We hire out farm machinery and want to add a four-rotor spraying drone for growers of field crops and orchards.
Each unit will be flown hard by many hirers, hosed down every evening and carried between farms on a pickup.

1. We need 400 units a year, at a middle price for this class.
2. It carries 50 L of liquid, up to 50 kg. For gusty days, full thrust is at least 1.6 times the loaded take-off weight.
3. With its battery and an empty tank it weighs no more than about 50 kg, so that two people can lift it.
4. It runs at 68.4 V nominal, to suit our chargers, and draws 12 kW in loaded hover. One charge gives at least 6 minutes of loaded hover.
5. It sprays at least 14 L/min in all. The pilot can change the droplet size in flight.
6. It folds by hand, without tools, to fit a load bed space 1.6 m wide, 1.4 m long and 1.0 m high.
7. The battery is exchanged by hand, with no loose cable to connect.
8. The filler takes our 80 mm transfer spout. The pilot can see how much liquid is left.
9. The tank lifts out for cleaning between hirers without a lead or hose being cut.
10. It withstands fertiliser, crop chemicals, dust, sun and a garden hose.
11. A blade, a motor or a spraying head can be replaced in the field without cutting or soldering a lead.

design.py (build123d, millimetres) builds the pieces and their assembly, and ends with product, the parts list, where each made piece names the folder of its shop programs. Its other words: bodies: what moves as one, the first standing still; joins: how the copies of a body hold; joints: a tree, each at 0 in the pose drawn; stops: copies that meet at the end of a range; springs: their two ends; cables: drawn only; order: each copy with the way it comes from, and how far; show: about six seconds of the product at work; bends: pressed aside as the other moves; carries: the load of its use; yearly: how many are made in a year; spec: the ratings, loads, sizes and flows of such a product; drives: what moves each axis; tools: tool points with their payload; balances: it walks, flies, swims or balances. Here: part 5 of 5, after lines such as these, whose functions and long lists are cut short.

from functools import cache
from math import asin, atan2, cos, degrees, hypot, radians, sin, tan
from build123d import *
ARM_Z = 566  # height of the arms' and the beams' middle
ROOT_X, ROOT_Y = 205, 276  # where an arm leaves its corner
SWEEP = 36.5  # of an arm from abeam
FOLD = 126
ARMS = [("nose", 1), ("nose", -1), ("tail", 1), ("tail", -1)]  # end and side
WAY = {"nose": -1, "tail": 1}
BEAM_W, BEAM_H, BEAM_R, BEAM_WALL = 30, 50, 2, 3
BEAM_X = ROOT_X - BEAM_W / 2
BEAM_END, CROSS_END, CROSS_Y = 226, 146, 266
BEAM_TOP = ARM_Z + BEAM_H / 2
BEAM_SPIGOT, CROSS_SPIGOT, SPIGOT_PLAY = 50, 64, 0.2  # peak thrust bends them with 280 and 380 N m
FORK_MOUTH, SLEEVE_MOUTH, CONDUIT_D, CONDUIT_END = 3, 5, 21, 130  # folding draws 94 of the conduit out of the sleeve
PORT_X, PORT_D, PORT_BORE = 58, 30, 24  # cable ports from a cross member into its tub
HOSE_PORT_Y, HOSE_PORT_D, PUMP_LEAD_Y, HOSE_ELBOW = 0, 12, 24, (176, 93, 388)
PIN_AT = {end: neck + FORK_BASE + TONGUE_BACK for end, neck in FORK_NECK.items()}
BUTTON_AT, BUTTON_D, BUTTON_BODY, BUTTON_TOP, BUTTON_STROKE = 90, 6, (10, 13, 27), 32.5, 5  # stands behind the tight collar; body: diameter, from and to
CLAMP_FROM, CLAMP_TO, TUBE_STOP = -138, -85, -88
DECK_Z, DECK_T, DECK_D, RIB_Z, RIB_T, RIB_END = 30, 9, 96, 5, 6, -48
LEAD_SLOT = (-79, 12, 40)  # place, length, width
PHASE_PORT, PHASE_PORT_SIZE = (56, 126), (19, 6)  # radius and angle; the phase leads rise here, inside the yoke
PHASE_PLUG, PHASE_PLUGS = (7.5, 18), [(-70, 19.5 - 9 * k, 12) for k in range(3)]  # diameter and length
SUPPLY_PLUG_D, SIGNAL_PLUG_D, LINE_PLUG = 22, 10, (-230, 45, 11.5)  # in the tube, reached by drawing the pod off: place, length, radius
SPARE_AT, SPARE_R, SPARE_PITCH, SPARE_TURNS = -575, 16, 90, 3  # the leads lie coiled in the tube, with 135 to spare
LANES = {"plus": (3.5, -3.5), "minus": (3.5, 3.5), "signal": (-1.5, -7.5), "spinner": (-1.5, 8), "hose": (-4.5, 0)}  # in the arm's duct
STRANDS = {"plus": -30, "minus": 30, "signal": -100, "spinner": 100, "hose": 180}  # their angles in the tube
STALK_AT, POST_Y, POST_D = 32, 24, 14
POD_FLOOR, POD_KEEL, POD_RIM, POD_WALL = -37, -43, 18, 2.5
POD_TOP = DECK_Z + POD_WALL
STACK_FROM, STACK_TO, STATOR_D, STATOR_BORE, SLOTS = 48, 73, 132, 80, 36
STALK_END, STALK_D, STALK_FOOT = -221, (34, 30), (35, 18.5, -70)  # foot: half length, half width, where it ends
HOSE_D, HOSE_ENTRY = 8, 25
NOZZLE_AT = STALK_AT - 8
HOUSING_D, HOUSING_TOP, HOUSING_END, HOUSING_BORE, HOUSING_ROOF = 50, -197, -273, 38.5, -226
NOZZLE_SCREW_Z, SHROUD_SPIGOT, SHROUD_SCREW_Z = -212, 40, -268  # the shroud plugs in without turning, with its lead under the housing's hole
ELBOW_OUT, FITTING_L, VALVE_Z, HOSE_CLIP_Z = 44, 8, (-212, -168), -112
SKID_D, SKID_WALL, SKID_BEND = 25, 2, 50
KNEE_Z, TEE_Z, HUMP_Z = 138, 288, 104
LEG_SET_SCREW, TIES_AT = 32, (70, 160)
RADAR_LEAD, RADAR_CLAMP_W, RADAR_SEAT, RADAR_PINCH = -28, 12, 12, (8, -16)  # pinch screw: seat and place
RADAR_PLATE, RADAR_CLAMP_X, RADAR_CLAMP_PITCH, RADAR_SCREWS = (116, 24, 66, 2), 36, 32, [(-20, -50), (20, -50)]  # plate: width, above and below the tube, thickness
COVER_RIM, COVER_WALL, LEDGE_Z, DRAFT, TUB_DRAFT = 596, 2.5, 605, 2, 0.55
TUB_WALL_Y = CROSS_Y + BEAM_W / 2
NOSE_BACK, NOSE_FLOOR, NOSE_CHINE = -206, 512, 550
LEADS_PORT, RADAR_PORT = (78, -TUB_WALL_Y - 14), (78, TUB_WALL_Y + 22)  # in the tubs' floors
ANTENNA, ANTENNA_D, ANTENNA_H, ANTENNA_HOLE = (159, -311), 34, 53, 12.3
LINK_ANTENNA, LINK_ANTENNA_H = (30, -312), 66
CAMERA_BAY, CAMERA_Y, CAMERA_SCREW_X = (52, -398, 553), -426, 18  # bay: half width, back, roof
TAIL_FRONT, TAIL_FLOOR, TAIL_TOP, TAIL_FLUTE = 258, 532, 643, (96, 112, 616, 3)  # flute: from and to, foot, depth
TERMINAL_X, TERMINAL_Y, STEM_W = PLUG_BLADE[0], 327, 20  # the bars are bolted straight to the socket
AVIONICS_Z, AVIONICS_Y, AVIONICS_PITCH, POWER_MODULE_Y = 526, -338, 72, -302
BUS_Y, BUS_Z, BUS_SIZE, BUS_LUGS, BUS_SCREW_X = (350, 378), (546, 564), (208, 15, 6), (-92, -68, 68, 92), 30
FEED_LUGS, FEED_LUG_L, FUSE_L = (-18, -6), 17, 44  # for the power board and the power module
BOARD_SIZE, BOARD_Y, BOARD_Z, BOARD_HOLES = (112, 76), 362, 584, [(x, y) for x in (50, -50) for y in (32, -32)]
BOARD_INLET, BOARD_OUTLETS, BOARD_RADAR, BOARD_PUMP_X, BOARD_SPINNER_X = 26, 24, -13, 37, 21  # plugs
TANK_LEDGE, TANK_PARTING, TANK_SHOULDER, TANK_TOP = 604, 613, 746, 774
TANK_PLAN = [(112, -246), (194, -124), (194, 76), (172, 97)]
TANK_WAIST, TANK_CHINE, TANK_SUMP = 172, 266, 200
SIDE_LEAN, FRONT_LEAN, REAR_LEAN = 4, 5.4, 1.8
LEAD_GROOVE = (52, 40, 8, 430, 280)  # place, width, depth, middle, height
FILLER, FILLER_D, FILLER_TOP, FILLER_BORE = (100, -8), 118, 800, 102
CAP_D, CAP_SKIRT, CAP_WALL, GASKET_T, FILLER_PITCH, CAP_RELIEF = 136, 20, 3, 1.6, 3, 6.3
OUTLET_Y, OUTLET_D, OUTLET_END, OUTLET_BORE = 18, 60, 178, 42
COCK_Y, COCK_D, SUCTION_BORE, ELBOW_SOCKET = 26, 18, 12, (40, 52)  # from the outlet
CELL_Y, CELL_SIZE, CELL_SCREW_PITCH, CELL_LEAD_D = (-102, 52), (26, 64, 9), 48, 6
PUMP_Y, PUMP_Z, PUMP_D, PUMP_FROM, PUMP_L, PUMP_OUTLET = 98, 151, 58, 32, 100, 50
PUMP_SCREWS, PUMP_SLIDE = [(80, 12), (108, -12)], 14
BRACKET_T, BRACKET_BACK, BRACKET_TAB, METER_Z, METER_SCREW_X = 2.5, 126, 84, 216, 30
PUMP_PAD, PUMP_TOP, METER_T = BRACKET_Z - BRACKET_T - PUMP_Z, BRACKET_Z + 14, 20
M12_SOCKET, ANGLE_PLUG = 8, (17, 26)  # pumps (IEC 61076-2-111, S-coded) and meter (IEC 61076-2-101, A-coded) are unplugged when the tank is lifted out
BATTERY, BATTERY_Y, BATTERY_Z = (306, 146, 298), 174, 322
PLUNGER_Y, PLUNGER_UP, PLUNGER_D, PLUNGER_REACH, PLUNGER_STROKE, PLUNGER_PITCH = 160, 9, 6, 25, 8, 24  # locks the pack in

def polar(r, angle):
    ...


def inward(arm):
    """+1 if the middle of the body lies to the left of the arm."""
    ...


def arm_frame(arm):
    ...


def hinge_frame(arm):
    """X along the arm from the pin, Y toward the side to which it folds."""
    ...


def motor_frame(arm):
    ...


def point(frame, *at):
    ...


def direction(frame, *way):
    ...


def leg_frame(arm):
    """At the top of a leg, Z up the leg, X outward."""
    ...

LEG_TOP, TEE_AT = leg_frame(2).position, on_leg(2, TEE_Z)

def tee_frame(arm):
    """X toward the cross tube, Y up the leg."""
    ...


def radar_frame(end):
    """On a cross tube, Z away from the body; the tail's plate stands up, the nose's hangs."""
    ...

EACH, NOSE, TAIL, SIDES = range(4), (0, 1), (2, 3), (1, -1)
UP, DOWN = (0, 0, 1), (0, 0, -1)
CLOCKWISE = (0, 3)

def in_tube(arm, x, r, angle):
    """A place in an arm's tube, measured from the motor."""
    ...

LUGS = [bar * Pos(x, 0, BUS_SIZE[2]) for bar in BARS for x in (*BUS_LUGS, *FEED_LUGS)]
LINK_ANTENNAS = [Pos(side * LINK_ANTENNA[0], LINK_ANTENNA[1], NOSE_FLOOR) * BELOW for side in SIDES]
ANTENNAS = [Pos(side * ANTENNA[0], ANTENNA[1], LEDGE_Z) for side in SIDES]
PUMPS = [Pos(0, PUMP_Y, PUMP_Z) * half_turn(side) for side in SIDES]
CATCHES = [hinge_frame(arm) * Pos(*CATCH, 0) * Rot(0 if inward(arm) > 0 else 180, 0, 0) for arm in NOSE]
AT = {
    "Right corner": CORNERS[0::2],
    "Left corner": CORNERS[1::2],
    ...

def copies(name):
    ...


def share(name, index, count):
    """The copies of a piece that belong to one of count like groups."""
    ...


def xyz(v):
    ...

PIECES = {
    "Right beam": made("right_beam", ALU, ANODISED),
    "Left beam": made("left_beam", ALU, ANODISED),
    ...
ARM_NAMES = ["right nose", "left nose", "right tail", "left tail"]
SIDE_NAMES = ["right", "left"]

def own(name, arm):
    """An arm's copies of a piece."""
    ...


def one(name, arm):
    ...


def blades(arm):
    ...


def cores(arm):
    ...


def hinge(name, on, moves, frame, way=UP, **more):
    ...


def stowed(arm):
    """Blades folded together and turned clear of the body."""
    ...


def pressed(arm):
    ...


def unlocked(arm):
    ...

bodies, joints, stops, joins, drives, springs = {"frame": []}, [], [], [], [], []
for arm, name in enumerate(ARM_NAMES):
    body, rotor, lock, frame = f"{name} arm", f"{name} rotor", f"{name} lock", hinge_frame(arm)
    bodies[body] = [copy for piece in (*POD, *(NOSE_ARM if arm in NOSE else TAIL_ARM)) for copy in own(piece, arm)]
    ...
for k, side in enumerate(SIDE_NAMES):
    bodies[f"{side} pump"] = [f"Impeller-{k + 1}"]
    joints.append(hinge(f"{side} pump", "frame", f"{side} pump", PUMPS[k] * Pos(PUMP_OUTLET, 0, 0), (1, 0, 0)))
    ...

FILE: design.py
joins += [[piece, "Avionics deck-1", "glue"] for piece in ("Flight controller-1", "Bus hub-1", "Radio-1", "Power module-1")]  # on self-adhesive damping pads that peel off
joins += [[tie, "Skid-1", "tie"] for tie in copies("Cable tie")] + [["Vent-1", "Filler cap-1", "snap"], ["Strainer-1", "Filler neck-1", "rests"]]
joins += [[neck, "Tank-1", "weld"] for neck in ("Filler neck-1", "Outlet neck-1", *copies("Tank boss"))]  # spin-welded
joins += [[insert, pad, "press"] for insert, pad in zip(copies("Tank insert"), copies("Tank boss"))] + [["Suction tee-1", "Outlet elbow-1", "press"], ["Socket seal-1", "Battery socket-1", "glue"]]
for k, end in enumerate(("Nose", "Tail")):
    joins += [[f"Bay vent-{k + 1}", f"{end} tub-1", "snap"], *[[piece, f"{end} tub-1", "glue"] for piece in (f"{end} seal-1", *share("Nut plate", k, 2))]]
joins += [["Tub grommet-1", "Nose tub-1", "snap"], ["Lead grommet-3", "Tail tub-1", "snap"]]
bodies["filler cap"], bodies["battery"], bodies["cock"] = ["Filler cap-1", "Vent-1"], ["Battery-1"], ["Cock plug-1"]
stops += [{"joint": "cock", "at": at, "between": ["Cock plug-1", "Outlet elbow-1"]} for at in (0, 90)]
joints += [hinge("cock", "frame", "cock", Pos(0, OUTLET_Y + COCK_Y, PUMP_Z), range=[0, 90], holds_by=["Cock plug-1", "Outlet elbow-1"]),
           {**hinge("filler cap", "frame", "filler cap", Pos(*FILLER, FILLER_TOP), range=[0, 360 * CAP_SKIRT / FILLER_PITCH], comes_out=True), "type": "screw", "pitch": FILLER_PITCH},
           {**hinge("battery", "frame", "battery", Pos(0, BATTERY_Y, ARM_Z), range=[0, 320], comes_out=True, holds_by=["Plunger pin-1", "Battery-1"],
                    after={f"{side} plunger": PLUNGER_STROKE for side in SIDE_NAMES}), "type": "slide"}]


# ---- Order of assembly: screws in metal are set with medium thread locker, unless a lock nut or a wave washer holds them ----
def put(names, way=None, travel=40, frame=Location()):
    return {"put": [names] if isinstance(names, str) else names, **({"from": xyz(direction(frame, *way)), "travel": travel} if way else {})}


def put_by(names, frame, *moves):
    return {"put": names, "path": [xyz(direction(frame, *move)) for move in moves]}


def drive_in(names, travel=45, way=1):
    """Steps for screws, nuts and pins, each along its own axis."""
    groups = {}
    for copy in names:
        piece, number = copy.rsplit("-", 1)
        groups.setdefault(tuple(xyz(direction(AT[piece][int(number) - 1], 0, 0, way))), []).append(copy)
    return [{"put": group, "from": list(axis), "travel": travel} for axis, group in groups.items()]


def build_arm(arm):
    name, h, m = ARM_NAMES[arm], hinge_frame(arm), motor_frame(arm)
    fit = lambda piece, way, travel, frame=m: put(own(piece.replace("*", ARMS[arm][0].title()), arm), way, travel, frame)
    screws = lambda piece, travel=30: drive_in(own(piece, arm), travel)
    (low_race, high_race), (low_ring, high_ring) = own("Outer ring", arm), own("Inner ring", arm)
    bell = [fit("Bell cap", None, 0), fit("Rotor shaft", UP, 75), fit("Rotor yoke", DOWN, 60), fit("Magnet ring", DOWN, 55)]
    motor = [fit("Stator hub", None, 0), put([low_race, low_ring], DOWN, 25, m), fit("Bearing spacer", UP, 35), put([high_race, high_ring], UP, 15, m), fit("Stator", UP, 40),
             {"group": f"{name} bell", "steps": bell}, put(f"@{name} bell", UP, 60, m), *screws("Shaft nut", 20)]
    steps = [fit("* sleeve", None, 0), *screws("Hinge bush", 25), *screws("Friction washer", 10), fit("* tube", (1, 0, 0), 85, h), *screws("Tube pin", 15)]
    if arm in NOSE:
        steps += [*screws("Latch spring", 20), fit("Latch lever", (0, -1, 0), 40, h), *screws("Latch pin", 50)]
    else:
        steps += [put([one("Button body", arm), one("Lock button", arm)], (0, -1, 0), 25, h),
                  {**fit("Lock collar", (1, 0, 0), 720, h), "aside": {one("Lock button", arm): xyz(direction(h, 0, BUTTON_STROKE, 0))}}]
    steps += [*[fit(plug, (1, 0, 0), 160) for plug in ("Supply plug", "Signal plug", *["Spinner plug"] * (arm in NOSE))], fit("Motor mount", (1, 0, 0), 75), *screws("Clamp screw"), *screws("Lock screw"), fit("Pod lid", UP, 30), *screws("Pod lid screw"),
              {"group": f"{name} motor", "steps": motor}, put(f"@{name} motor", UP, 30, m), *screws("Motor screw"), put([one("Speed controller", arm), one("Controller lamp", arm)], UP, 70, m),
              *screws("Controller screw", 65), fit("Phase plug", DOWN, 60), fit("Pod tub", DOWN, 70), *screws("Keel screw")]
    if arm in NOSE:
        head = [fit("Nozzle shroud", None, 0), put([one("Spinner motor", arm), one("Spinner shaft", arm)], UP, 55, m), *screws("Spinner screw", 40), fit("Spinner", DOWN, 20), *screws("Spinner nut", 15)]
        steps += [fit("Stalk", DOWN, 20), *screws("Stalk screw"), fit("Nozzle housing", DOWN, 30), *screws("Nozzle screw", 50), {"group": f"{name} atomizer", "steps": head}, put(f"@{name} atomizer", DOWN, 50, m),
                  *screws("Shroud screw", 15), fit("Feed fitting", (1, 0, 0), 30), fit("Nozzle elbow", (1, 0, 0), 30), fit("Nozzle hose", UP, 20), fit("Drip valve", UP, 15), {"put": own("Hose clip", arm), "in_place": "tied"}]
    else:
        steps += screws("Pod tub screw")
    return [{"group": f"{name} arm", "steps": steps}, put(f"@{name} arm", (1, 0, 0), 60, h), *screws("Hinge pin", 85), *screws("Hinge spring", 20), *screws("Hinge nut", 20),
            *([*screws("Catch pin", 70), put(own("Pin clip", arm), (-1, 0, 0), 12, CATCHES[arm])] if arm in NOSE else [])]


def fit_propeller(arm):
    m, washers = motor_frame(arm), own("Blade washer", arm)
    bushed = [step for blade, core, bush in zip(blades(arm), cores(arm), own("Blade bush", arm))
              for step in ({"group": f"bushed {blade}", "steps": [put(core), put(blade, UP, 40, m), put(bush, UP, 20, m)]}, put(f"@bushed {blade}", UP, 30, m))]
    return [put(own("Blade hub", arm), UP, 20, m), *drive_in(own("Hub screw", arm)), put(own("Blade sleeve", arm), UP, 20, m), put(washers[0::2], UP, 20, m), *bushed,
            put(washers[1::2], UP, 20, m), put(own("Blade spring", arm), UP, 20, m), put(own("Blade bar", arm), UP, 20, m), *drive_in(own("Blade screw", arm))]


def build_end(k):
    return {"group": f"frame end {k}", "steps": [put(f"Cross member-{k}"), put(f"Right corner-{k}", (1, 0, 0), 75), put(f"Left corner-{k}", (-1, 0, 0), 75), *drive_in(share("Cross screw", k - 1, 2), 20)]}


def build_skid(k):
    sockets = [put(f"Leg socket-{arm + 1}", UP, 50, leg_frame(arm)) for arm in (k, k + 2)]
    feet = [{"put": [foot], "along": f"Skid-{k + 1}"} for foot in share("Foot", k, 2)]
    return [{"group": f"skid {k + 1}", "steps": [put(f"Skid-{k + 1}"), *feet, *sockets, *drive_in([f"Leg set screw-{k + 1}", f"Leg set screw-{k + 3}"], 15)]}, put(f"@skid {k + 1}", DOWN, 30)]


def wire_bar(pole, lugs):
    return [*drive_in(share("Bus screw", pole, 2), 20), put([*share("Cable lug", pole, 2), *lugs], UP, 10), put(share("Lug washer", pole, 2), UP, 10), *drive_in(share("Lug screw", pole, 2), 12)]


def fitting_screws(which, travel=15):
    return drive_in([copy for k in (0, 1) for copy in share("Fitting screw", k, 2)[which]], travel)


order = [build_end(1), put("@frame end 1"), put(["Right beam-1", "Left beam-1"], (0, 1, 0), 60), build_end(2), put("@frame end 2", (0, 1, 0), 60), *drive_in(copies("Beam screw")), *drive_in([*copies("Rivet nut"), *copies("Top rivet nut")], 15),
         *build_skid(0), *build_skid(1), *drive_in(copies("Leg screw"), 65)]
for k, end in enumerate(WAY):
    frame = radar_frame(end)
    collars = [put(collar, (side, 0, 0), 280, frame) for collar, side in zip(share("Radar clamp", k, 2), SIDES)]
    order += [{"group": f"{end} cross tube", "steps": [put(f"Cross tube-{k + 1}"), *collars, *drive_in(share("Pinch screw", k, 2), 20)]}, put(f"@{end} cross tube", UP, 60, frame)]
    for arm in (2 * k, 2 * k + 1):
        order += [put(own("Tee base", arm), DOWN, 25, tee_frame(arm)), put(own("Tee cap", arm), UP, 25, tee_frame(arm)), *drive_in(own("Tee screw", arm), 20)]
    order += [{"group": f"{end} radar", "steps": [put(f"Radar plate-{k + 1}"), put(f"Radar-{k + 1}", UP, 20, frame), *drive_in(share("Radar screw", k, 2), 15)]}, put(f"@{end} radar", UP, 30, frame),
              *drive_in(share("Radar clamp screw", k, 2), 20)]
for k, side in enumerate(SIDES):
    order += [put(f"Arm clip-{k + 1}", (side, 0, 0), 30), put(f"Clip pad-{k + 1}", (side, 0, 0.2), 40), put(f"Battery guide-{k + 1}", (-side, 0, 0), 30)]
order += [*fitting_screws(slice(0, 2), 60), *fitting_screws(slice(6, 8)), put(copies("Load cell"), UP, 20), *drive_in(copies("Cell screw"), 20),
          put(["Right cradle-1", "Left cradle-1"], UP, 20), *drive_in(copies("Cradle screw"), 25),
          *[put([f"Plunger body-{k}", f"Plunger pin-{k}"], UP, 20) for k in (1, 2)], *drive_in(copies("Plunger screw"), 20)]
for arm in EACH:
    order += [put(one("* fork", arm), (1, 0, 0), 20, hinge_frame(arm)), *drive_in(own("Fork screw", arm), 70)]
for k, end in enumerate(WAY):
    tub = [put(f"{end.title()} tub-1"), put(share("Nut plate", k, 2), (0, WAY[end], 0), 5), put(f"Bay vent-{k + 1}", DOWN, 10)]
    order += [{"group": f"{end} tub", "steps": tub}, put(f"@{end} tub", (0, WAY[end], 0), 40)]
socket = [put(["Battery socket-1", *copies("Socket contact")]), put("Socket seal-1", UP, 15), put("Bus bar-1", DOWN, 15), put("Terminal washer-1", DOWN, 10), put("Terminal screw-1", DOWN, 20)]
order += [*drive_in(copies("Tub screw"), 45), *drive_in(copies("Port grommet"), 10, -1), put("Camera-1", DOWN, 60), *drive_in(copies("Camera screw"), 15),
          put(copies("Link antenna"), DOWN, 15), *drive_in(share("Antenna nut", 1, 2), 15),
          put("Avionics deck-1", UP, 90), *drive_in(copies("Deck screw"), 15), put(["Flight controller-1", "Bus hub-1", "Radio-1", "Power module-1"], UP, 80),
          {"group": "socket", "steps": socket}, put("@socket", UP, 60), *drive_in(copies("Socket screw"), 20), *wire_bar(0, ["Module fuse-1", "Board fuse-1"]),
          put("Return bar-1", UP, 40), put("Terminal washer-2", UP, 10), put("Terminal screw-2", UP, 20), *wire_bar(1, copies("Feed lug")), put("Power board-1", UP, 40), *drive_in(copies("Board screw"), 15)]
for arm in EACH:
    order += build_arm(arm)
order += [{"group": "tank", "steps": [put("Tank-1"), put("Filler neck-1", UP, 15), put("Outlet neck-1", DOWN, 15), put(copies("Tank boss"), DOWN, 15), *drive_in(copies("Tank insert"), 15),
                                      put("Pump bracket-1", DOWN, 60), *drive_in(copies("Bracket screw"), 15), put("Outlet gasket-1", DOWN, 10), put("Outlet cap-1", DOWN, 30),
                                      put(["Outlet elbow-1", "Cock plug-1"], DOWN, 20), put("Suction tee-1", (0, 1, 0), 30),
                                      *[put_by([f"Pump-{k + 1}", f"Impeller-{k + 1}"], PUMPS[k], (PUMP_SLIDE, 0, 0), (0, 0, -60)) for k in (0, 1)], *drive_in(copies("Pump screw"), 15),
                                      put("Flow meter-1", UP, 40), *drive_in(copies("Meter screw"), 15)]},
          put("@tank", UP, 560), *drive_in([*copies("Angle plug"), *copies("Meter plug")], 10), *[put(share("Tank retainer", k, 2), (side, 0, 0), 40) for k, side in enumerate(SIDES)],
          *fitting_screws(slice(2, 6)), put("Tub grommet-1", DOWN, 15), *[put(copies(piece), DOWN, 15) for piece in ("Lead grommet", "Hose grommet", "Side hose", "Hose elbow")],
          {"group": "nose lid", "steps": [put("Nose lid-1"), put(copies("Antenna"), UP, 20), *drive_in(share("Antenna nut", 0, 2), 15)]}, put(["Nose seal-1", "Tail seal-1"], UP, 30),
          put("@nose lid", (0, -0.02, 1), 160), put("Tail lid-1", UP, 40),
          *drive_in([*copies("Lid screw"), *copies("Lid frame screw")], 60), {"put": copies("Cable tie"), "in_place": "tied"}, put("Strainer-1", UP, 80), put("Filler gasket-1", UP, 10),
          {"group": "cap", "steps": [put("Filler cap-1"), put("Vent-1", DOWN, 10)]}, put("@cap", UP, 30), *[step for arm in EACH for step in fit_propeller(arm)],
          {**put("Battery-1", UP, 330), "aside": {f"Plunger pin-{k + 1}": [side * PLUNGER_STROKE, 0, 0] for k, side in enumerate(SIDES)}}]

# ---- Cables and hoses ----
# Rails: battery 68.4 V (78 V full), 185 A in hover, 640 A at peak: socket -> bus bars of 90 mm2, bolted to it with M8 -> 10 mm2 plus and minus leads, 160 A at peak -> supply plug -> each speed controller
#   -> three phase plugs -> its stator.
#   68.4 V, 16 A: board fuse, on the bus bar -> power board J1 -> main fuse F6 -> fuses F1, F2 -> pumps (J2, J3) and fuses F3, F4 -> spinner motors (J4, J5); each four-core lead carries the speed signal too.
#   12 V, 0.75 A of 5 A, for flight: module fuse, on the bus bar -> its own pair of leads -> power module -> flight controller, radio with its fan, camera, bus hub and load cells. No fault on the board reaches it.
#   12 V, 0.42 A of 1 A, for the sensors outside: fuse F5 -> the board's converter U1 -> F7 -> J6 -> trunk lead -> bus hub's ports -> nose radar and flow meter; F8 -> J7 -> tail radar.
#   Flight controller -> bus hub -> one signal lead and plug to each speed controller; two RTK and two link antennas -> radio. There are no brakes or encoders.
#   No 68 V plug fits a signal socket beside it: four poles for a spinner and five for a controller's signal; S-coded for a pump and A-coded for the meter.
#   Stopping: the radio disarms the controllers, which also stop when their signal is lost; the battery's own switch cuts every rail.
PLUS, MINUS, LEAD, HOSE = "red rubber", "black rubber", "black rubber", "white plastic"


def cable(d, finish, *runs):
    """runs: a body, then the points that it carries."""
    stations = [(run[0], Vector(at)) for run in runs for at in run[1:]]
    ways = [((b - a).normalized()) for (_, a), (_, b) in zip(stations, stations[1:])]
    ways = [(a + b).normalized() for a, b in zip([ways[0], *ways], [*ways, ways[-1]])]
    return {"d": d, "finish": finish, "through": [[body, [round(c, 1) for c in at], [round(c, 3) for c in way]] for (body, at), way in zip(stations, ways)]}


def duct(arm, line, lane):
    """Points beside a duct's middle line, which is given for the right tail corner; lane: to its left, and above."""
    end, side = ARMS[arm]
    line = [Vector(at) for at in line]
    ways = [(line[min(k + 1, len(line) - 1)] - line[max(k - 1, 0)]).normalized() for k in range(len(line))]
    return [(side * (at.X - way.Y * lane[0]), WAY[end] * (at.Y + way.X * lane[0]), ARM_Z + lane[1]) for at, way in zip(line, ways)]


ROOT_IN = (ROOT_X - 6 * cos(radians(SWEEP)), ROOT_Y - 6 * sin(radians(SWEEP)))
FROM_TUB = [(PORT_X - 1, TUB_WALL_Y + 12), (PORT_X, TUB_WALL_Y - 3), (PORT_X + 11, CROSS_Y + 2), (CROSS_END - CROSS_SPIGOT, CROSS_Y), (CROSS_END, CROSS_Y)]
TUB_TO_ARM = [*FROM_TUB, (BEAM_X - 12, CROSS_Y), ROOT_IN]
TUB_TO_BEAM = [*FROM_TUB, (BEAM_X - 20, CROSS_Y - 1), (BEAM_X - 5, CROSS_Y - 8), (BEAM_X, CROSS_Y - 26), (BEAM_X, BEAM_END - BEAM_SPIGOT - 5)]
BEAM_TO_ARM = [(BEAM_X, BEAM_END - BEAM_SPIGOT - 5), (BEAM_X, BEAM_END), (BEAM_X + 0.5, CROSS_Y - 12), ROOT_IN]


def along_arm(arm, strand, *end):
    """Through the hinge and up the tube, where it lies in a loose coil that gives the slack for the fold."""
    (aside, up), steps = LANES[strand], 6 * SPARE_TURNS
    hinge_way = [point(arm_frame(arm), PIN_AT[ARMS[arm][0]] + x, -inward(arm) * aside, up) for x in (10, CONDUIT_END)]
    coil = [in_tube(arm, SPARE_AT + SPARE_PITCH * k / 6, SPARE_R, STRANDS[strand] + 60 * k).position for k in range(steps + 1)]
    return (f"{ARM_NAMES[arm]} arm", *hinge_way, *coil, *end)


def into_pod(arm, strand, *pod):
    (aside, up), m = LANES[strand], motor_frame(arm)
    return [point(m, TUBE_STOP - 20, -inward(arm) * aside, up), *[point(m, *at) for at in pod]]


def plugged(d, finish, arm, strand, plug, body, *pod):
    """A lead from the body to its plug in the tube, and from there into the pod."""
    side = {"plus": -1, "minus": 1}.get(strand, 0)
    at = lambda z: point(AT[plug][arm], 0, 0, z) + direction(motor_frame(arm), 0, 0, side * 3.5)
    return [cable(d, finish, ("frame", *body), along_arm(arm, strand, at(-20), at(0))),
            cable(d, finish, (f"{ARM_NAMES[arm]} arm", at(LINE_PLUG[1]), at(LINE_PLUG[1] + 20), *into_pod(arm, strand, *pod)))]


def to_controller(y):
    return (CLAMP_TO + 4, 0.6 * y, 0), (CLAMP_TO + 19, 0.8 * y, 6), (CLAMP_TO + 13, y, 16), (LEAD_SLOT[0] - 1, y, DECK_Z - 5), (LEAD_SLOT[0] - 1, y, POD_TOP)


def phase_leads(k):
    """From the controller to a plug under the deck, and from there up inside the yoke."""
    y, (x0, y0, z), (x1, y1) = 14 - 5.5 * k, PHASE_PLUGS[k], polar(PHASE_PORT[0], PHASE_PORT[1] + 6 * (1 - k))
    x = x0 + PHASE_PLUG[1]
    return [[(LEAD_SLOT[0] - 1, y, POD_TOP), (LEAD_SLOT[0] - 1, y, DECK_Z - 7), (x0 - 5, y0, z + 2), (x0, y0, z)],
            [(x, y0, z), (x + 6 + 2 * k, y0 + 1 + k, z), (x1 - 2, y1 - 14, z), (x1, y1, DECK_Z - 6), (x1, y1, STACK_FROM - 6)]]


def down_leg(arm):
    lead, (low, high) = SKID_D / 2 + 1.65, TIES_AT
    return [point(tee_frame(arm), x, up, 0) for x, up in ((32, 205), (lead + 2, high + 24), (lead, high + 10), (lead, high), (lead, low), (lead, low - 6), (lead + 2, low - 16), (44, 40))]


def plug_tail(plug):
    return [point(plug, ANGLE_PLUG[1] + x, 0, ANGLE_PLUG[0]) for x in (12, 0)]


def down_front(z):
    """In the groove of the tank's front wall."""
    return (LEAD_GROOVE[0], TANK_PLAN[0][1] + 6 + (TANK_LEDGE - z) * tan(radians(FRONT_LEAN)), z)


def lug_end(pole, x):
    return (x, BUS_Y[pole] - 23, BUS_Z[pole] + BUS_SIZE[2] + 4.5)


def from_board(x, side):
    z = BOARD_Z + 10
    return (x, BOARD_Y - BOARD_OUTLETS, z), (x + side * 6, BOARD_Y - 39, z - 2), *[(side * 42, BOARD_Y - 44, z - 8)] * (abs(x) < 30), (side * (PORT_X - 6), TUB_WALL_Y + 26, ARM_Z + 12)


def at_hub(k):
    return (-AVIONICS_PITCH - 22 + 4.5 * k, AVIONICS_Y + 14, AVIONICS_Z + 20)


def from_hub(k, side):
    x, y, z = at_hub(k)
    return [(x, y, z), (x, y + 2, z + 12), *([(20, y + 4, z + 22), (PORT_X - 16, y + 14, ARM_Z + 2)] if side > 0 else [])]


cables = []
for arm, (end, side) in enumerate(ARMS):
    m, name = motor_frame(arm), ARM_NAMES[arm]
    for pole, (finish, strand) in enumerate(((PLUS, "plus"), (MINUS, "minus"))):
        lug, (aside, up) = lug_end(pole, side * BUS_LUGS[2 if end == "nose" else 3]), LANES[strand]
        way = duct(arm, TUB_TO_ARM, (aside, up)) if end == "tail" else [*duct(arm + 2, TUB_TO_BEAM, (-aside, up)), *duct(arm, BEAM_TO_ARM, (aside, up))]
        cables += plugged(6.5, finish, arm, strand, "Supply plug", (lug, (lug[0], lug[1] - 12, lug[2]), *way), *to_controller(-9 - 7 * pole))
    way = duct(arm, TUB_TO_ARM, (0, -7.5)) if end == "nose" else [*duct(arm - 2, TUB_TO_BEAM, (1.5, -7.5)), *duct(arm, BEAM_TO_ARM, LANES["signal"])]
    cables += plugged(3.5, LEAD, arm, "signal", "Signal plug", (*from_hub(arm, side), *way), *to_controller(-4))
    cables += [cable(5, LEAD, (f"{name} arm", *[point(m, *at) for at in lead])) for k in range(3) for lead in phase_leads(k)]
    # a corrugated conduit, fast in the corner, holds all that crosses the hinge; it slides in the sleeve, and is stiff enough to push itself back
    cables.append(cable(CONDUIT_D, LEAD, ("frame", arm_frame(arm).position), (f"{name} arm", *[point(hinge_frame(arm), x, 0, 0) for x in (0, CONDUIT_END)])))
    if end == "nose":
        elbow, plug = AT["Hose elbow"][arm], AT["Angle plug"][arm]
        cables += plugged(4, LEAD, arm, "spinner", "Spinner plug", (*from_board(side * BOARD_SPINNER_X, side), *duct(arm + 2, TUB_TO_BEAM, (0, 8.2)), *duct(arm, BEAM_TO_ARM, LANES["spinner"])),
                          (CLAMP_TO + 10, 0, -4), (-20, 0, -4), (STALK_AT - 10, 0, -14), (STALK_AT, 0, POD_FLOOR), (STALK_AT, 0, -140), (STALK_AT + 6, 0, NOZZLE_SCREW_Z + 10),
                          (STALK_AT + 5.5, 0, NOZZLE_SCREW_Z - 2), (STALK_AT + 2, 0, STALK_END), (STALK_AT, 0, HOUSING_ROOF - 3))
        cables.append(cable(4, LEAD, ("frame", *from_board(side * BOARD_PUMP_X, side), *duct(arm + 2, TUB_TO_BEAM, (0, -8.2)), (side * BEAM_X, PUMP_LEAD_Y + 18, ARM_Z - 8),
                                      (side * BEAM_X, PUMP_LEAD_Y, ARM_Z - BEAM_H / 2 + 6), (side * BEAM_X, PUMP_LEAD_Y, ARM_Z - BEAM_H / 2 - 5), (side * 174, 62, 515), (side * 162, 72, 380), (side * 153, 84, 250),
                                      *plug_tail(plug))))
        meter = (BRACKET_BACK - 12, METER_Z - 8)
        cables.append(cable(HOSE_D, HOSE, ("frame", (side * PUMP_OUTLET, PUMP_Y, PUMP_TOP), (side * (PUMP_OUTLET + 6), PUMP_Y, METER_Z + 22), (side * 86, PUMP_Y + 5, METER_Z + 36),
                                           (side * 102, PUMP_Y + 11, METER_Z + 16), (side * 80, *meter), (side * 48, *meter))))
        cables.append(cable(HOSE_D, HOSE, ("frame", (side * 16, meter[0], METER_Z + 26), (side * 22, meter[0] - 10, METER_Z + 60), (side * 48, HOSE_ELBOW[1], 340), (side * 90, HOSE_ELBOW[1], HOSE_ELBOW[2] - 4), point(elbow, 22, 0, 0))))
        cables.append(cable(HOSE_D, HOSE, ("frame", (side * BEAM_X, HOSE_PORT_Y, ARM_Z - BEAM_H / 2 + 4), (side * BEAM_X, HOSE_PORT_Y - 7, ARM_Z - 6), (side * (BEAM_X + 2), HOSE_PORT_Y - 30, ARM_Z),
                                           *duct(arm, BEAM_TO_ARM, LANES["hose"])),
                            along_arm(arm, "hose", in_tube(arm, *LINE_PLUG[::2], STRANDS["hose"]).position,
                                      *into_pod(arm, "hose", (CLAMP_TO + 10, 0, -12), (-10, 0, -15), (STALK_AT + 8, 0, -20), (STALK_AT + HOSE_ENTRY - 1, 0, POD_FLOOR), (STALK_AT + HOSE_ENTRY, 0, STALK_FOOT[2]),
                                                *[(STALK_AT + HOSE_ENTRY, 0, HOSE_CLIP_Z + up) for up in (12, -4)], *[(NOZZLE_AT + ELBOW_OUT, 0, VALVE_Z[1] + up) for up in (8, 0)]))))
        front, rear = [(side * BEAM_X, y, BEAM_TOP) for y in CELL_Y]
        cables.append(cable(3, LEAD, ("frame", rear, (rear[0], rear[1] - 12, ARM_Z + 12), (front[0], front[1] + 12, ARM_Z + 12), front)))
        cables.append(cable(3, LEAD, ("frame", *from_hub(4 + arm, side), *duct(arm, TUB_TO_BEAM, (6, 6)), (front[0], front[1] - 12, ARM_Z + 12), front)))
        radio = lambda x, up: (AVIONICS_PITCH + side * x, AVIONICS_Y + 10 + (22 - x), AVIONICS_Z + 28 + up)
        cables.append(cable(2, LEAD, ("frame", point(ANTENNAS[arm], 0, 0, -7), (side * 154, ANTENNA[1], COVER_RIM - 6), (side * 135, ANTENNA[1] - 6, COVER_RIM - 10), (side * 100, AVIONICS_Y + 8, COVER_RIM - 14),
                                      radio(22, 16), radio(22, 0))))
        cables.append(cable(2, LEAD, ("frame", point(LINK_ANTENNAS[arm], 0, 0, -7), (side * 33, LINK_ANTENNA[1] + 6, AVIONICS_Z - 3.5), (side * 37, -293, AVIONICS_Z - 3.5), (side * 38, -287.5, AVIONICS_Z + 3),
                                      (side * 38, -291, AVIONICS_Z + 20), (side * 14 + 24, -304, AVIONICS_Z + 38), radio(14, 12), radio(14, 0))))

for pole, finish in enumerate((PLUS, MINUS)):
    tail = lambda k, out: point(LUGS[6 * pole + k], 0, (FEED_LUG_L if pole else FUSE_L) + out, 2.7 if pole else 5)
    x, rear, inlet = FEED_LUGS[1], BOARD_Y + BOARD_SIZE[1] / 2, 4 if pole else -4
    cables.append(cable(4, finish, ("frame", tail(5, 0), tail(5, 6), (x + 6 * pole, rear + 8, BOARD_Z - 3), (inlet, rear + 6, BOARD_Z + 18), (inlet, rear - 5, BOARD_Z + 26), (inlet, BOARD_Y + BOARD_INLET, BOARD_Z + 16))))
    lane, high = (7.5, 2.6 * pole - 1.3), BUS_Z[1] + 12 + 2.6 * pole
    cables.append(cable(2.5, finish, ("frame", tail(4, 0), tail(4, 5), (-6, rear + 11, ARM_Z + 3 + 5 * pole), (24, rear + 6, high), (38, rear - 16, high), (39, BUS_Y[0], high), (42, TERMINAL_Y - 6, high),
                                      *duct(2, TUB_TO_BEAM, lane), *duct(0, TUB_TO_BEAM, lane)[::-1], (34, POWER_MODULE_Y, ARM_Z - 4), (20 - 5 * pole, POWER_MODULE_Y, AVIONICS_Z + 28), (20 - 5 * pole, POWER_MODULE_Y, AVIONICS_Z + 18))))
cables.append(cable(4, LEAD, ("frame", *from_board(0, -1), *duct(3, TUB_TO_BEAM, (7.5, 0)), *duct(1, TUB_TO_BEAM, (7.5, 0))[::-1], *from_hub(6, -1)[::-1])))
deck, drain = AVIONICS_Z + 2, LEADS_PORT
cables += [
    cable(4, LEAD, ("frame", (29 - AVIONICS_PITCH, AVIONICS_Y, deck + 9), (-36, AVIONICS_Y, deck + 9))),
    cable(4, LEAD, ("frame", (-20, POWER_MODULE_Y, deck + 16), (-22, POWER_MODULE_Y - 4, deck + 30), (-22, AVIONICS_Y + 20, deck + 32), (-20, AVIONICS_Y + 14, deck + 20))),
    cable(4, LEAD, ("frame", (36, AVIONICS_Y, deck + 9), (AVIONICS_PITCH - 29, AVIONICS_Y, deck + 9))),
    cable(3, LEAD, ("frame", (0, CAMERA_Y + 8, CAMERA_BAY[2]), (0, CAMERA_Y + 14, CAMERA_BAY[2] + 16), (40, AVIONICS_Y - 40, deck + 44), (AVIONICS_PITCH, AVIONICS_Y - 21, deck + 36), (AVIONICS_PITCH, AVIONICS_Y - 21, deck + 26))),
    cable(7, LEAD, ("frame", at_hub(8), (-44, AVIONICS_Y + 20, deck + 36), (0, AVIONICS_Y + 30, deck + 34), (drain[0] - 16, drain[1] - 4, deck + 18), (drain[0] - 2, drain[1], NOSE_FLOOR + 8), (drain[0] - 1.8, drain[1], NOSE_FLOOR - 6),
                    (drain[0] - 12, -268, 478), *[down_front(z) for z in (440, 380, 315)], (LEAD_GROOVE[0], -216, TANK_CHINE - 4), (LEAD_GROOVE[0] + 10, -130, TANK_SUMP - 10), (88, -50, TANK_SUMP - 4),
                    (92, 40, TANK_SUMP + 2), (68, 78, METER_Z - 3), *plug_tail(AT["Meter plug"][0]))),
    cable(3, LEAD, ("frame", at_hub(9), (-44, AVIONICS_Y + 26, deck + 28), (0, AVIONICS_Y + 36, deck + 26), (drain[0] - 12, drain[1] + 3, deck + 12), (drain[0] + 3, drain[1], NOSE_FLOOR + 8), (drain[0] + 3.8, drain[1], NOSE_FLOOR - 6),
                    (140, -288, 484), *down_leg(0),
                    (150, 16 - TEE_AT.Y, TEE_Z + 6), (60, 22 - TEE_AT.Y, TEE_Z - 16), point(radar_frame("nose"), 0, RADAR_LEAD, -4), point(radar_frame("nose"), 0, RADAR_LEAD, RADAR_SEAT + RADAR_PLATE[3]))),
    cable(3, LEAD, ("frame", (0, BOARD_Y + BOARD_RADAR, BOARD_Z + 9), (10, BOARD_Y - 30, BOARD_Z + 18), (RADAR_PORT[0] - 6, BOARD_Y - 46, BOARD_Z - 4), (*RADAR_PORT, TAIL_FLOOR + 8), (*RADAR_PORT, TAIL_FLOOR - 6), (140, 292, 484), *down_leg(2),
                    (150, TEE_AT.Y - 16, TEE_Z + 12), (60, TEE_AT.Y - 22, TEE_Z + 20), point(radar_frame("tail"), 0, RADAR_LEAD, -4), point(radar_frame("tail"), 0, RADAR_LEAD, RADAR_SEAT + RADAR_PLATE[3]))),
]

running = {**{f"{name} rotor": -1440 if arm in CLOCKWISE else 1440 for arm, name in enumerate(ARM_NAMES)}, **{f"{side} {axis}": 2880 for side in SIDE_NAMES for axis in ("spinner", "pump")}}
parked = {joint: value + running.get(joint, 0) for arm in EACH for joint, value in {**stowed(arm), **pressed(arm)}.items()}
show = [{"move": running, "seconds": 3, "steady": True}, {"move": parked, "seconds": 0.8}, {"move": {joint: value for arm in EACH for joint, value in unlocked(arm).items()}, "seconds": 0.6},
        *[{"move": {f"{side} {end} fold": FOLD}, "seconds": 0.8} for side in SIDE_NAMES for end in ("tail", "nose")]]

product = {
    "name": "Four-rotor 50 L spraying drone",
    "yearly": 400,
    "pieces": PIECES,
    "bodies": bodies,
    "joins": joins,
    "joints": joints,
    "stops": stops,
    "springs": springs,
    "bends": [[f"Clip pad-{arm + 1}", one("Nose tube", arm)] for arm in NOSE],
    "drives": drives,
    "tools": [{"on": "Tank-1", "at": [0, -70, 480], "payload_kg": 50}],
    "balances": True,
    "cables": cables,
    "order": order,
    "show": show,
    "carries": [{"on": ["Tank-1"], "newtons": 490}],
    "spec": {
        "grams": 50200,
        "volts": 68.4,
        "watts": 12000,
        "flows": [{"of": "water", "bar": 0.06, "in": [0, OUTLET_Y, TANK_SUMP + 20], "out": [side * PUMP_OUTLET, PUMP_Y, PUMP_TOP - 3], "bore": 6, "open": {"cock": 0}, "shut": {"cock": 90}}
                  for side in SIDES],  # the tank's head, up to the pumps' outlets
        "loads": [{"on": f"Motor mount-{arm + 1}", "newtons": 550, "way": xyz(direction(motor_frame(arm), *UP)), "at": xyz(point(motor_frame(arm), 0, 0, DECK_Z))} for arm in (0, 2)],
    },
}
